Subject: Small suction cup for our gripper heads

Hello,

We build vacuum gripper heads for a large packaging group, which reviews its suppliers every year. Line stops count against us there, and most of them begin with a worn suction cup. We need our own cup, measuring 15 mm across the free lip. It will be sold in pairs, 50,000 pairs a year.

The cup picks smooth, flat plastic lids and lifts them straight up. The heaviest weighs 138 g, and we want a safety factor of two on that weight with the arm at rest. The supply is 0.6 bar below atmosphere. The air passage through the cup must leave 3 mm clear.

Lids lie at uneven heights and up to 10 degrees out of level. Under vacuum the cup must shorten by at least 5 mm with the heaviest lid on, so that the lid comes clear of the stack before the arm moves. When vented, it must return to full length by itself.

It fits the nipples already in our heads. Below a flat shoulder these have a stem 4 mm in diameter and 4 mm long, then a barb 5 mm in diameter and 3 mm long. From shoulder to lid there may be at most 20 mm with the cup free. Nipples stand 25 mm apart, and neighbouring cups must not touch, open or closed. Apart from the lid, no more than 2 g may hang on each nipple, because the arms are light.

Some lids arrive straight from the mould at 150 °C, and some halls fall to -20 °C. The lids are not painted or printed afterwards. An operator must be able to change a cup by hand, without tools.

Please send us your proposal.

Regards,
Purchasing, gripper heads

The designer's answer:

**Five millimetres of travel inside twenty**

I start with the force. A 138 g lid weighs 1.35 N, so a factor of two asks for 2.71 N. The vacuum gives 0.06 N/mm², which means 45.1 mm² of area. The lip is 15 mm across, but I can't count all of that: once it lies flat on the lid, only the opening behind it is sure to stay under vacuum. So I size the throat, not the lip. A 7 mm throat has 38.5 mm² and holds 2.3 N, which fails. At 7.6 mm it has 45.4 mm² and holds 2.72 N, but only if it is moulded to size: ISO 3302-1 class M3 allows it 0.3 mm less, which gives 2.5 N and a factor of about 1.85. The silicone also shrinks by about 1.3% between room temperature and -20 °C, which takes another 0.1 mm. So the throat is 7.6 + 0.3 + 0.1 = 8.0 mm and the waist round it 9.4 mm. At that size it has 50.3 mm² and holds 3.02 N.

Next comes the travel. A plain flat cup has only its lip to give. Mine stands 2.6 mm high at the waist, so it could never shorten by 5 mm. A flat cup on a sprung plunger would have the travel, but a steel rod 5 mm thick and 20 mm long already weighs 3.1 g, against a limit of 2 g. That leaves a wall that folds, so that the vacuum itself does the lifting and the rubber is the return spring.

The number of folds follows from the height. With one fold above the flared lip, the cup is 17.5 mm tall. The fold's rim lies 3.4 mm above the waist, so another full fold at the same pitch adds 6.8 mm and makes 24.3 mm, over the limit of 20. One and a half folds it is.

From the neck's base at 10 mm down to the lid there are three leaves of rubber: 0.7 mm of lip, 0.7 mm of lower cone and up to 1.6 mm of upper cone. Stacked solid they take 3.0 mm, so 7 mm is the ceiling for the stroke. The cones aren't parallel and touch sooner. I estimate first contact at 5.2 mm and about 6 mm with the heaviest lid on, both still to be tested.

**A wall that closes and also opens**

The material has to stay soft from -20 to 150 °C. Nitrile rubber and polyurethane don't last at the hot end. Fluorocarbon rubber does, but it stiffens near the cold end. Silicone covers both, and since the lids aren't painted, its traces do no harm. I take 55 Shore A, without pigment.

The wall is 0.7 mm from the waist to the fold. With the heaviest lid hanging, 3.02 - 1.35 = 1.67 N is left to close the folds, and 1.37 N if the throat is at its smallest. I estimate that the closed cup pushes back with about 1 N, so it should close with the wall at size. Bending stiffness goes with the cube of the wall. At 1.0 mm the push would be nearly three times as high, and the loaded cup would stop part-way. At 0.5 mm it would fall to about a third, which is little to open a cup that sticks to itself. Even 0.78 mm would push with about 1.4 N, too much for the smallest throat. Class M3 allows more than that, so the wall needs a closer tolerance before release.

The two bends share their centres inside and out, which keeps the wall even round them. At the waist the radius is 0.5 mm outside and 1.2 mm inside; at the fold it is 1.2 mm outside and 0.5 mm inside. The upper cone thickens from 0.7 mm at the fold to about 1.6 mm at the neck. There it is some eleven times as stiff, so the bending stays lower down and the cone acts as the end stop.

The fold is 15.6 mm across, close to the lip's 15 mm. The lower cone therefore comes down on the back of the lip and backs it up against the lid. The tension is slight: the waist has 19.1 mm² of rubber, so 3.02 N makes 0.16 N/mm².

The lip thins from about 0.7 mm at its root to about 0.4 mm just behind its 0.3 mm edge, where it has about a fifth of the bending stiffness and follows the surface. A flat land 0.3 mm wide meets the lid first. The sealing face is a smooth cone without ribs.

**Holding on to the nipple**

A moulded-in metal fitting would hold well, but it would be thrown away with every worn cup. The nipple already has a barb, so I shape the neck to it. A collar with a 3.5 mm bore, 4 mm long, stretches 14% over the 4 mm stem and seals there. Below it a 5 mm recess takes the barb. The recess is 4 mm long, including the blend into the chamber, so the 3 mm barb has room.

When the cup is pulled, the barb bears on the step below the collar. Outside the stem that ring has 7.1 mm², so 3.02 N makes 0.43 N/mm². The neck is 9 mm across, which leaves 2.75 mm of rubber round the collar and 2 mm round the recess. The bore must stretch 43% to let the barb through, and a 0.3 mm radius at its mouth helps it start.

**Getting the core out**

100,000 single cups a year justify a steel mould, and liquid silicone injection fills a 0.7 mm wall well. The waist is an undercut, so two splits form the outside and open sideways. They leave a seam 0.1 mm wide and 0.03 mm high. One polished core forms the inside up to the mouth of the bore, lip face included, so no seam crosses the lid seal or the bore. The seam does cross the flat top face. For that reason I count on the collar for the seal at the nipple and use the top face only as a stop.

A top plate forms the mouth of the bore, steadies the core's tip and carries the sprue. Rubber enters at the thick neck and runs toward the thin lip, where the air leaves. The plate lifts after the splits have opened, and air blows the cup off the core. This is the hard step: the core is 14.2 mm across in the fold and must pass the 8.0 mm throat, a stretch of 78%. The compound needs about 400% elongation and good tear strength while hot. A post-cure follows, and the steel is cut about 3% large for shrinkage.

**Fitting and changing**

The two cups of a pair are identical and loose. Vacuum through the nipple is the only supply; there is no cable or hose on the cup. The operator checks that the lip is whole, wets the barb with water or alcohol, holds the cup by its neck and pushes until the top face meets the shoulder. A tug shows that the barb has caught, and a trial on clean glass shows that the cup seals and returns. A worn cup pulls off, and the nipple stays in the head.

**Check against the request**

- Lip, 15 mm: met.
- Shoulder to lid, at most 20 mm: met, at 17.5 mm.
- Existing nipples: met in size, with a 4 mm long collar for the stem and a 4 mm long recess for the 3 mm barb.
- Neighbours 25 mm apart: met. The free fold is 15.7 mm over the seam. If the upper cone lay dead flat without any stretch resistance, the rim would still stay within about 20.2 mm (a radius of 4.5 + 4.4 + 1.2 mm).
- At most 2 g on the nipple: met. 0.79 cm³ at 1.15 g/cm³ is 0.9 g.
- 138 g with a factor of two: not shown yet. At the low end of the tolerance and at -20 °C the throat is 8.0 - 0.3 - 0.1 = 7.6 mm and holds 2.72 N against 2.71 N. The margin is thin and hangs on my estimate of the shrinkage, so the hold in the cold has to be tested, along with the travel and the return. If it falls short, the throat must grow.
- 3 mm clear for air: met, with 3.5 mm at the collar.
- 5 mm of shortening: to be tested; the estimate is about 6 mm, 1 mm of it from the arm pressing the cup on. That leaves just 5 mm of lift.
- Uneven heights: open. If the arm presses deeper than 1 mm on a high lid, the lift drops below 5 mm. I need the spread of heights from you; the arm may have to stop at each lid's own height.
- 10 degrees out of level: to be tested. Across the lip this is 2.6 mm of height, which the open folds can take up. The closed cup hardly tilts, so it has to find the lid's angle before it shuts.
- Return when vented: to be tested. A thin wall in a soft batch may halve the 1 N.
- -20 to 150 °C: met by the silicone, which serves from about -40 to 200 °C.
- Change by hand: to be tested, together with the grip on the barb.
- 50,000 pairs a year: open until a moulding trial gives the cycle time, from which the number of cavities has to be worked out.
- Line stops from worn cups: no life is proven. An endurance test on lids at 150 °C has to show how many lifts the lip lasts and so when to change it.

Two weak points remain to be settled. The soft folds give way sideways, and fast arm moves use up the safety factor, so a limit on the arm's acceleration has to be worked out. The thin lip is probably the first place to tear. The lid also drops if the vacuum fails, and at up to 150 °C it can burn someone. That I don't accept, and the need is still missed: before a cup lifts its first lid, the arm needs a guard that keeps people clear of dropped and flung lids. Its place and height have to be worked out from the arm's reach and speed and from how far a lid can fly. The model doesn't have the guard.

design.py (build123d, millimetres) builds the pieces and their assembly, and ends with product, the parts list, where each made piece names the folder of its shop programs. Its other words: bodies: what moves as one, the first standing still; joints: a tree, each at 0 in the pose drawn; order: each copy with the way it comes from, and how far; show: about six seconds of the product at work; flexes: a piece that bends as the hinge; part_of: the larger machine; yearly: how many are made in a year; spec: the ratings, loads, sizes and flows of such a product; turn: leaves its place by turning; tools: tool points with their payload.

FILE: design.py
import math

from build123d import *


# Bellows suction cup with 1.5 folds: one moulding of silicone, 55 Shore A.
# Heights are measured along the bore from the plane of the free lip.

# Lip
LIP_D = 15
LIP_EDGE = 0.3  # thickness at the rim
LIP_LAND = 0.3  # flat ring that meets the work first

# Bellows
WAIST_D = 9.4  # leaves a throat of 8, which still holds the payload when small and cold
WAIST_Z = 2.6
WAIST_R = 0.5  # root of the groove between lip and fold
FOLD_D = 15.6
FOLD_Z = 6
FOLD_R = 1.2  # rim of the fold
WALL = 0.7  # even from the waist to the fold
ROOF_Z = 9.5  # top of the chamber: the upper cone thickens toward the neck and is the stroke's stop
THROAT_D = WAIST_D - 2 * WALL

# Neck: push-on seat for a barbed vacuum nipple with a 4 mm stem and a 5 mm barb, which is sold apart
NECK_D = 9
NECK_Z = 10
NECK_BLEND = 0.8
HEIGHT = 17.5
TOP_R = 0.3
BORE_D = 3.5
LEAD_IN = 0.3  # rounds the mouth for the barb
COLLAR_L = 4  # stretches 14% over the stem and seals on it
RECESS_D = 5  # takes the barb behind the collar
RECESS_R = 0.3  # root of the barb's shoulder
RECESS_BLEND = 0.8  # from the recess into the bellows chamber

# Seam that the two splits of the mould leave on the outside
SEAM_W = 0.1
SEAM_H = 0.03

# Ratings
STROKE = 6  # under vacuum with the payload on; the cones first touch at 5.2
PRESS_ON = 1  # the part of the stroke that the robot gives, to seat the lip
SQUEEZE = 1  # the part in which the folded walls close up
TILT = 15  # each way
VACUUM = 0.6  # bar below the air outside
HOLDING_FORCE = round(VACUUM / 10 * math.pi * THROAT_D**2 / 4, 1)  # N, on the throat's area
SAFETY = 2
THROAT_LOSS = 0.4  # 0.3 of moulding tolerance and 0.1 of shrinkage at -20 °C
PAYLOAD_KG = round(HOLDING_FORCE * (1 - THROAT_LOSS / THROAT_D)**2 / SAFETY / 9.81, 3)  # on the smallest throat
AIR_BORE = 3  # the least that the passage must leave clear
CUP_GRAMS = 0.9

STANDING_SPIN = 50
LYING_SPIN = 95
LYING_AT = (-28.6, -3.4)
LYING_TURN = 35

# Centres of the two bends, as (radius, height); inside and outside share them
WAIST = Vector(WAIST_D / 2 + WAIST_R, WAIST_Z)
FOLD = Vector(FOLD_D / 2 - FOLD_R, FOLD_Z)


def flank(a, ra, b, rb):
    """Ends of the straight flank from bend a to bend b; a bend that turns left has a positive radius."""
    a, b = Vector(a), Vector(b)
    way = math.atan2(b.Y - a.Y, b.X - a.X) - math.asin((rb - ra) / (b - a).length)
    right = Vector(math.sin(way), -math.cos(way))
    return a + right * ra, b + right * rb


def corner(line, r, z):
    return line.vertices().sort_by_distance((r, z, 0))[0]


def outside():
    """The outer face as (radius, height), from the back of the lip to the mouth of the bore."""
    with BuildLine() as line:
        lip_back = Line(*flank((LIP_D / 2, LIP_EDGE), 0, WAIST, -WAIST_R))
        lower_cone = Line(*flank(WAIST, -WAIST_R, FOLD, FOLD_R))
        upper_cone = Line(*flank(FOLD, FOLD_R, (NECK_D / 2, NECK_Z), 0))
        TangentArc(lip_back @ 1, lower_cone @ 0, tangent=lip_back % 1)
        TangentArc(lower_cone @ 1, upper_cone @ 0, tangent=lower_cone % 1)
        Polyline(upper_cone @ 1, (NECK_D / 2, HEIGHT), (BORE_D / 2 + LEAD_IN, HEIGHT))
        fillet(corner(line, NECK_D / 2, NECK_Z), NECK_BLEND)
        fillet(corner(line, NECK_D / 2, HEIGHT), TOP_R)
    return line.wire()


def inside():
    """The air passage as (radius, height), from the sealing face to the mouth of the bore."""
    shoulder_z = HEIGHT - COLLAR_L
    with BuildLine() as line:
        # The lip thins toward its rim
        lip_face = Line(*flank((LIP_D / 2 - LIP_LAND, 0), 0, WAIST, -WAIST_R - WALL))
        # Floor and roof of the bellows chamber
        floor = Line(*flank(WAIST, -WAIST_R - WALL, FOLD, FOLD_R - WALL))
        roof = Line(*flank(FOLD, FOLD_R - WALL, (RECESS_D / 2, ROOF_Z), 0))
        TangentArc(lip_face @ 1, floor @ 0, tangent=lip_face % 1)
        TangentArc(floor @ 1, roof @ 0, tangent=floor % 1)
        # Barb recess, collar and mouth
        bore = Polyline(roof @ 1, (RECESS_D / 2, shoulder_z), (BORE_D / 2, shoulder_z), (BORE_D / 2, HEIGHT - LEAD_IN))
        TangentArc(bore @ 1, (BORE_D / 2 + LEAD_IN, HEIGHT), tangent=(0, 1))
        fillet(corner(line, RECESS_D / 2, (roof @ 1).Y), RECESS_BLEND)
        fillet(corner(line, RECESS_D / 2, shoulder_z), RECESS_R)
    return line.wire()


def make_cup():
    outer, inner = outside(), inside()
    with BuildPart() as cup:
        # Wall
        with BuildSketch(Plane.XZ):
            with BuildLine():
                add([outer, inner])
                Polyline((LIP_D / 2 - LIP_LAND, 0), (LIP_D / 2, 0), (LIP_D / 2, LIP_EDGE))
            make_face()
        revolve(axis=Axis.Z)
        # Seam, on the outside only: the sealing face and the bore stay smooth
        with BuildSketch(Plane.XZ):
            trace(outer, line_width=2 * SEAM_H)
            mirror(about=Plane.YZ)
        extrude(amount=SEAM_W / 2, both=True)
    return cup.part


fold_rest, neck_rest = flank(FOLD, FOLD_R, (NECK_D / 2 - TOP_R, HEIGHT - TOP_R), TOP_R)
LEAN = math.degrees(math.atan2(fold_rest.X - neck_rest.X, neck_rest.Y - fold_rest.Y))
LYING_Z = FOLD.X * math.cos(math.radians(LEAN)) + FOLD_R
STANDING = Rot(Z=STANDING_SPIN)
LYING = Pos(*LYING_AT, LYING_Z) * Rot(Z=-LYING_TURN) * Rot(Y=-90 - LEAN) * Rot(Z=LYING_SPIN) * Pos(Z=-FOLD_Z)

if __name__ == "__main__":
    cup = make_cup()
    assembly = Compound(children=[
        STANDING * cup,  # Cup-1
        LYING * cup,  # Cup-2
    ])

product = {
    "name": "Bellows suction cup 15 mm, 1.5 folds, silicone 55 Shore A",
    "yearly": 50000,
    "part_of": "vacuum gripper",
    "pieces": {"Cup": {"folder": "cup", "material": "silicone", "finish": "translucent white silicone"}},
    "bodies": {"table": ["Cup-2"], "neck": ["Cup-1"]},
    # Vacuum draws the bellows shut until the cones lie on each other and on the lip; the rubber opens it with about 1 N.
    # It bends all along its wall, tilts alike about every level line, and tilts less as it closes;
    "joints": [
        {"name": "bellows", "type": "turn-slide", "on": "table", "moves": "neck", "flexes": "Cup-1",
         "at": [0, 0, (WAIST_Z + FOLD_Z) / 2], "axis": [0, 0, -1], "about": [0, 1, 0],
         "range": {"slide": [0, STROKE], "turn": [-TILT, TILT]}},
    ],
    # The cup has no drive, cable or board: its only supply is the vacuum that comes through the neck.
    "tools": [{"on": "Cup-1", "at": [0, 0, 0], "payload_kg": PAYLOAD_KG}],
    "order": [{"put": ["Cup-2"]}, {"put": ["Cup-1"], "from": [0, 0, 1], "travel": HEIGHT}],
    "show": [
        {"move": {"bellows.slide": PRESS_ON}, "seconds": 0.5},
        {"move": {"bellows.slide": STROKE - SQUEEZE}, "seconds": 0.6},
        {"move": {"bellows.slide": STROKE - SQUEEZE}, "seconds": 0.7},
        {"move": {"bellows.slide": 0}, "seconds": 0.8},
        {"move": {"bellows.turn": TILT}, "seconds": 0.6},
        {"move": {"bellows.turn": TILT}, "seconds": 0.6},
        {"move": {"bellows.turn": -TILT}, "seconds": 1},
        {"move": {"bellows.turn": -TILT}, "seconds": 0.6},
        {"move": {"bellows.turn": 0}, "seconds": 0.6},
    ],
    "spec": {
        "size": [None, None, HEIGHT],
        "grams": 2 * CUP_GRAMS,
        "loads": [{"on": "Cup-1", "newtons": HOLDING_FORCE, "way": [0, 0, 1], "at": [0, 0, HEIGHT - COLLAR_L]}],
        "flows": [{"of": "air", "bar": -VACUUM, "in": [0, 0, LIP_EDGE], "out": [0, 0, HEIGHT - 1], "bore": AIR_BORE}],
    },
}
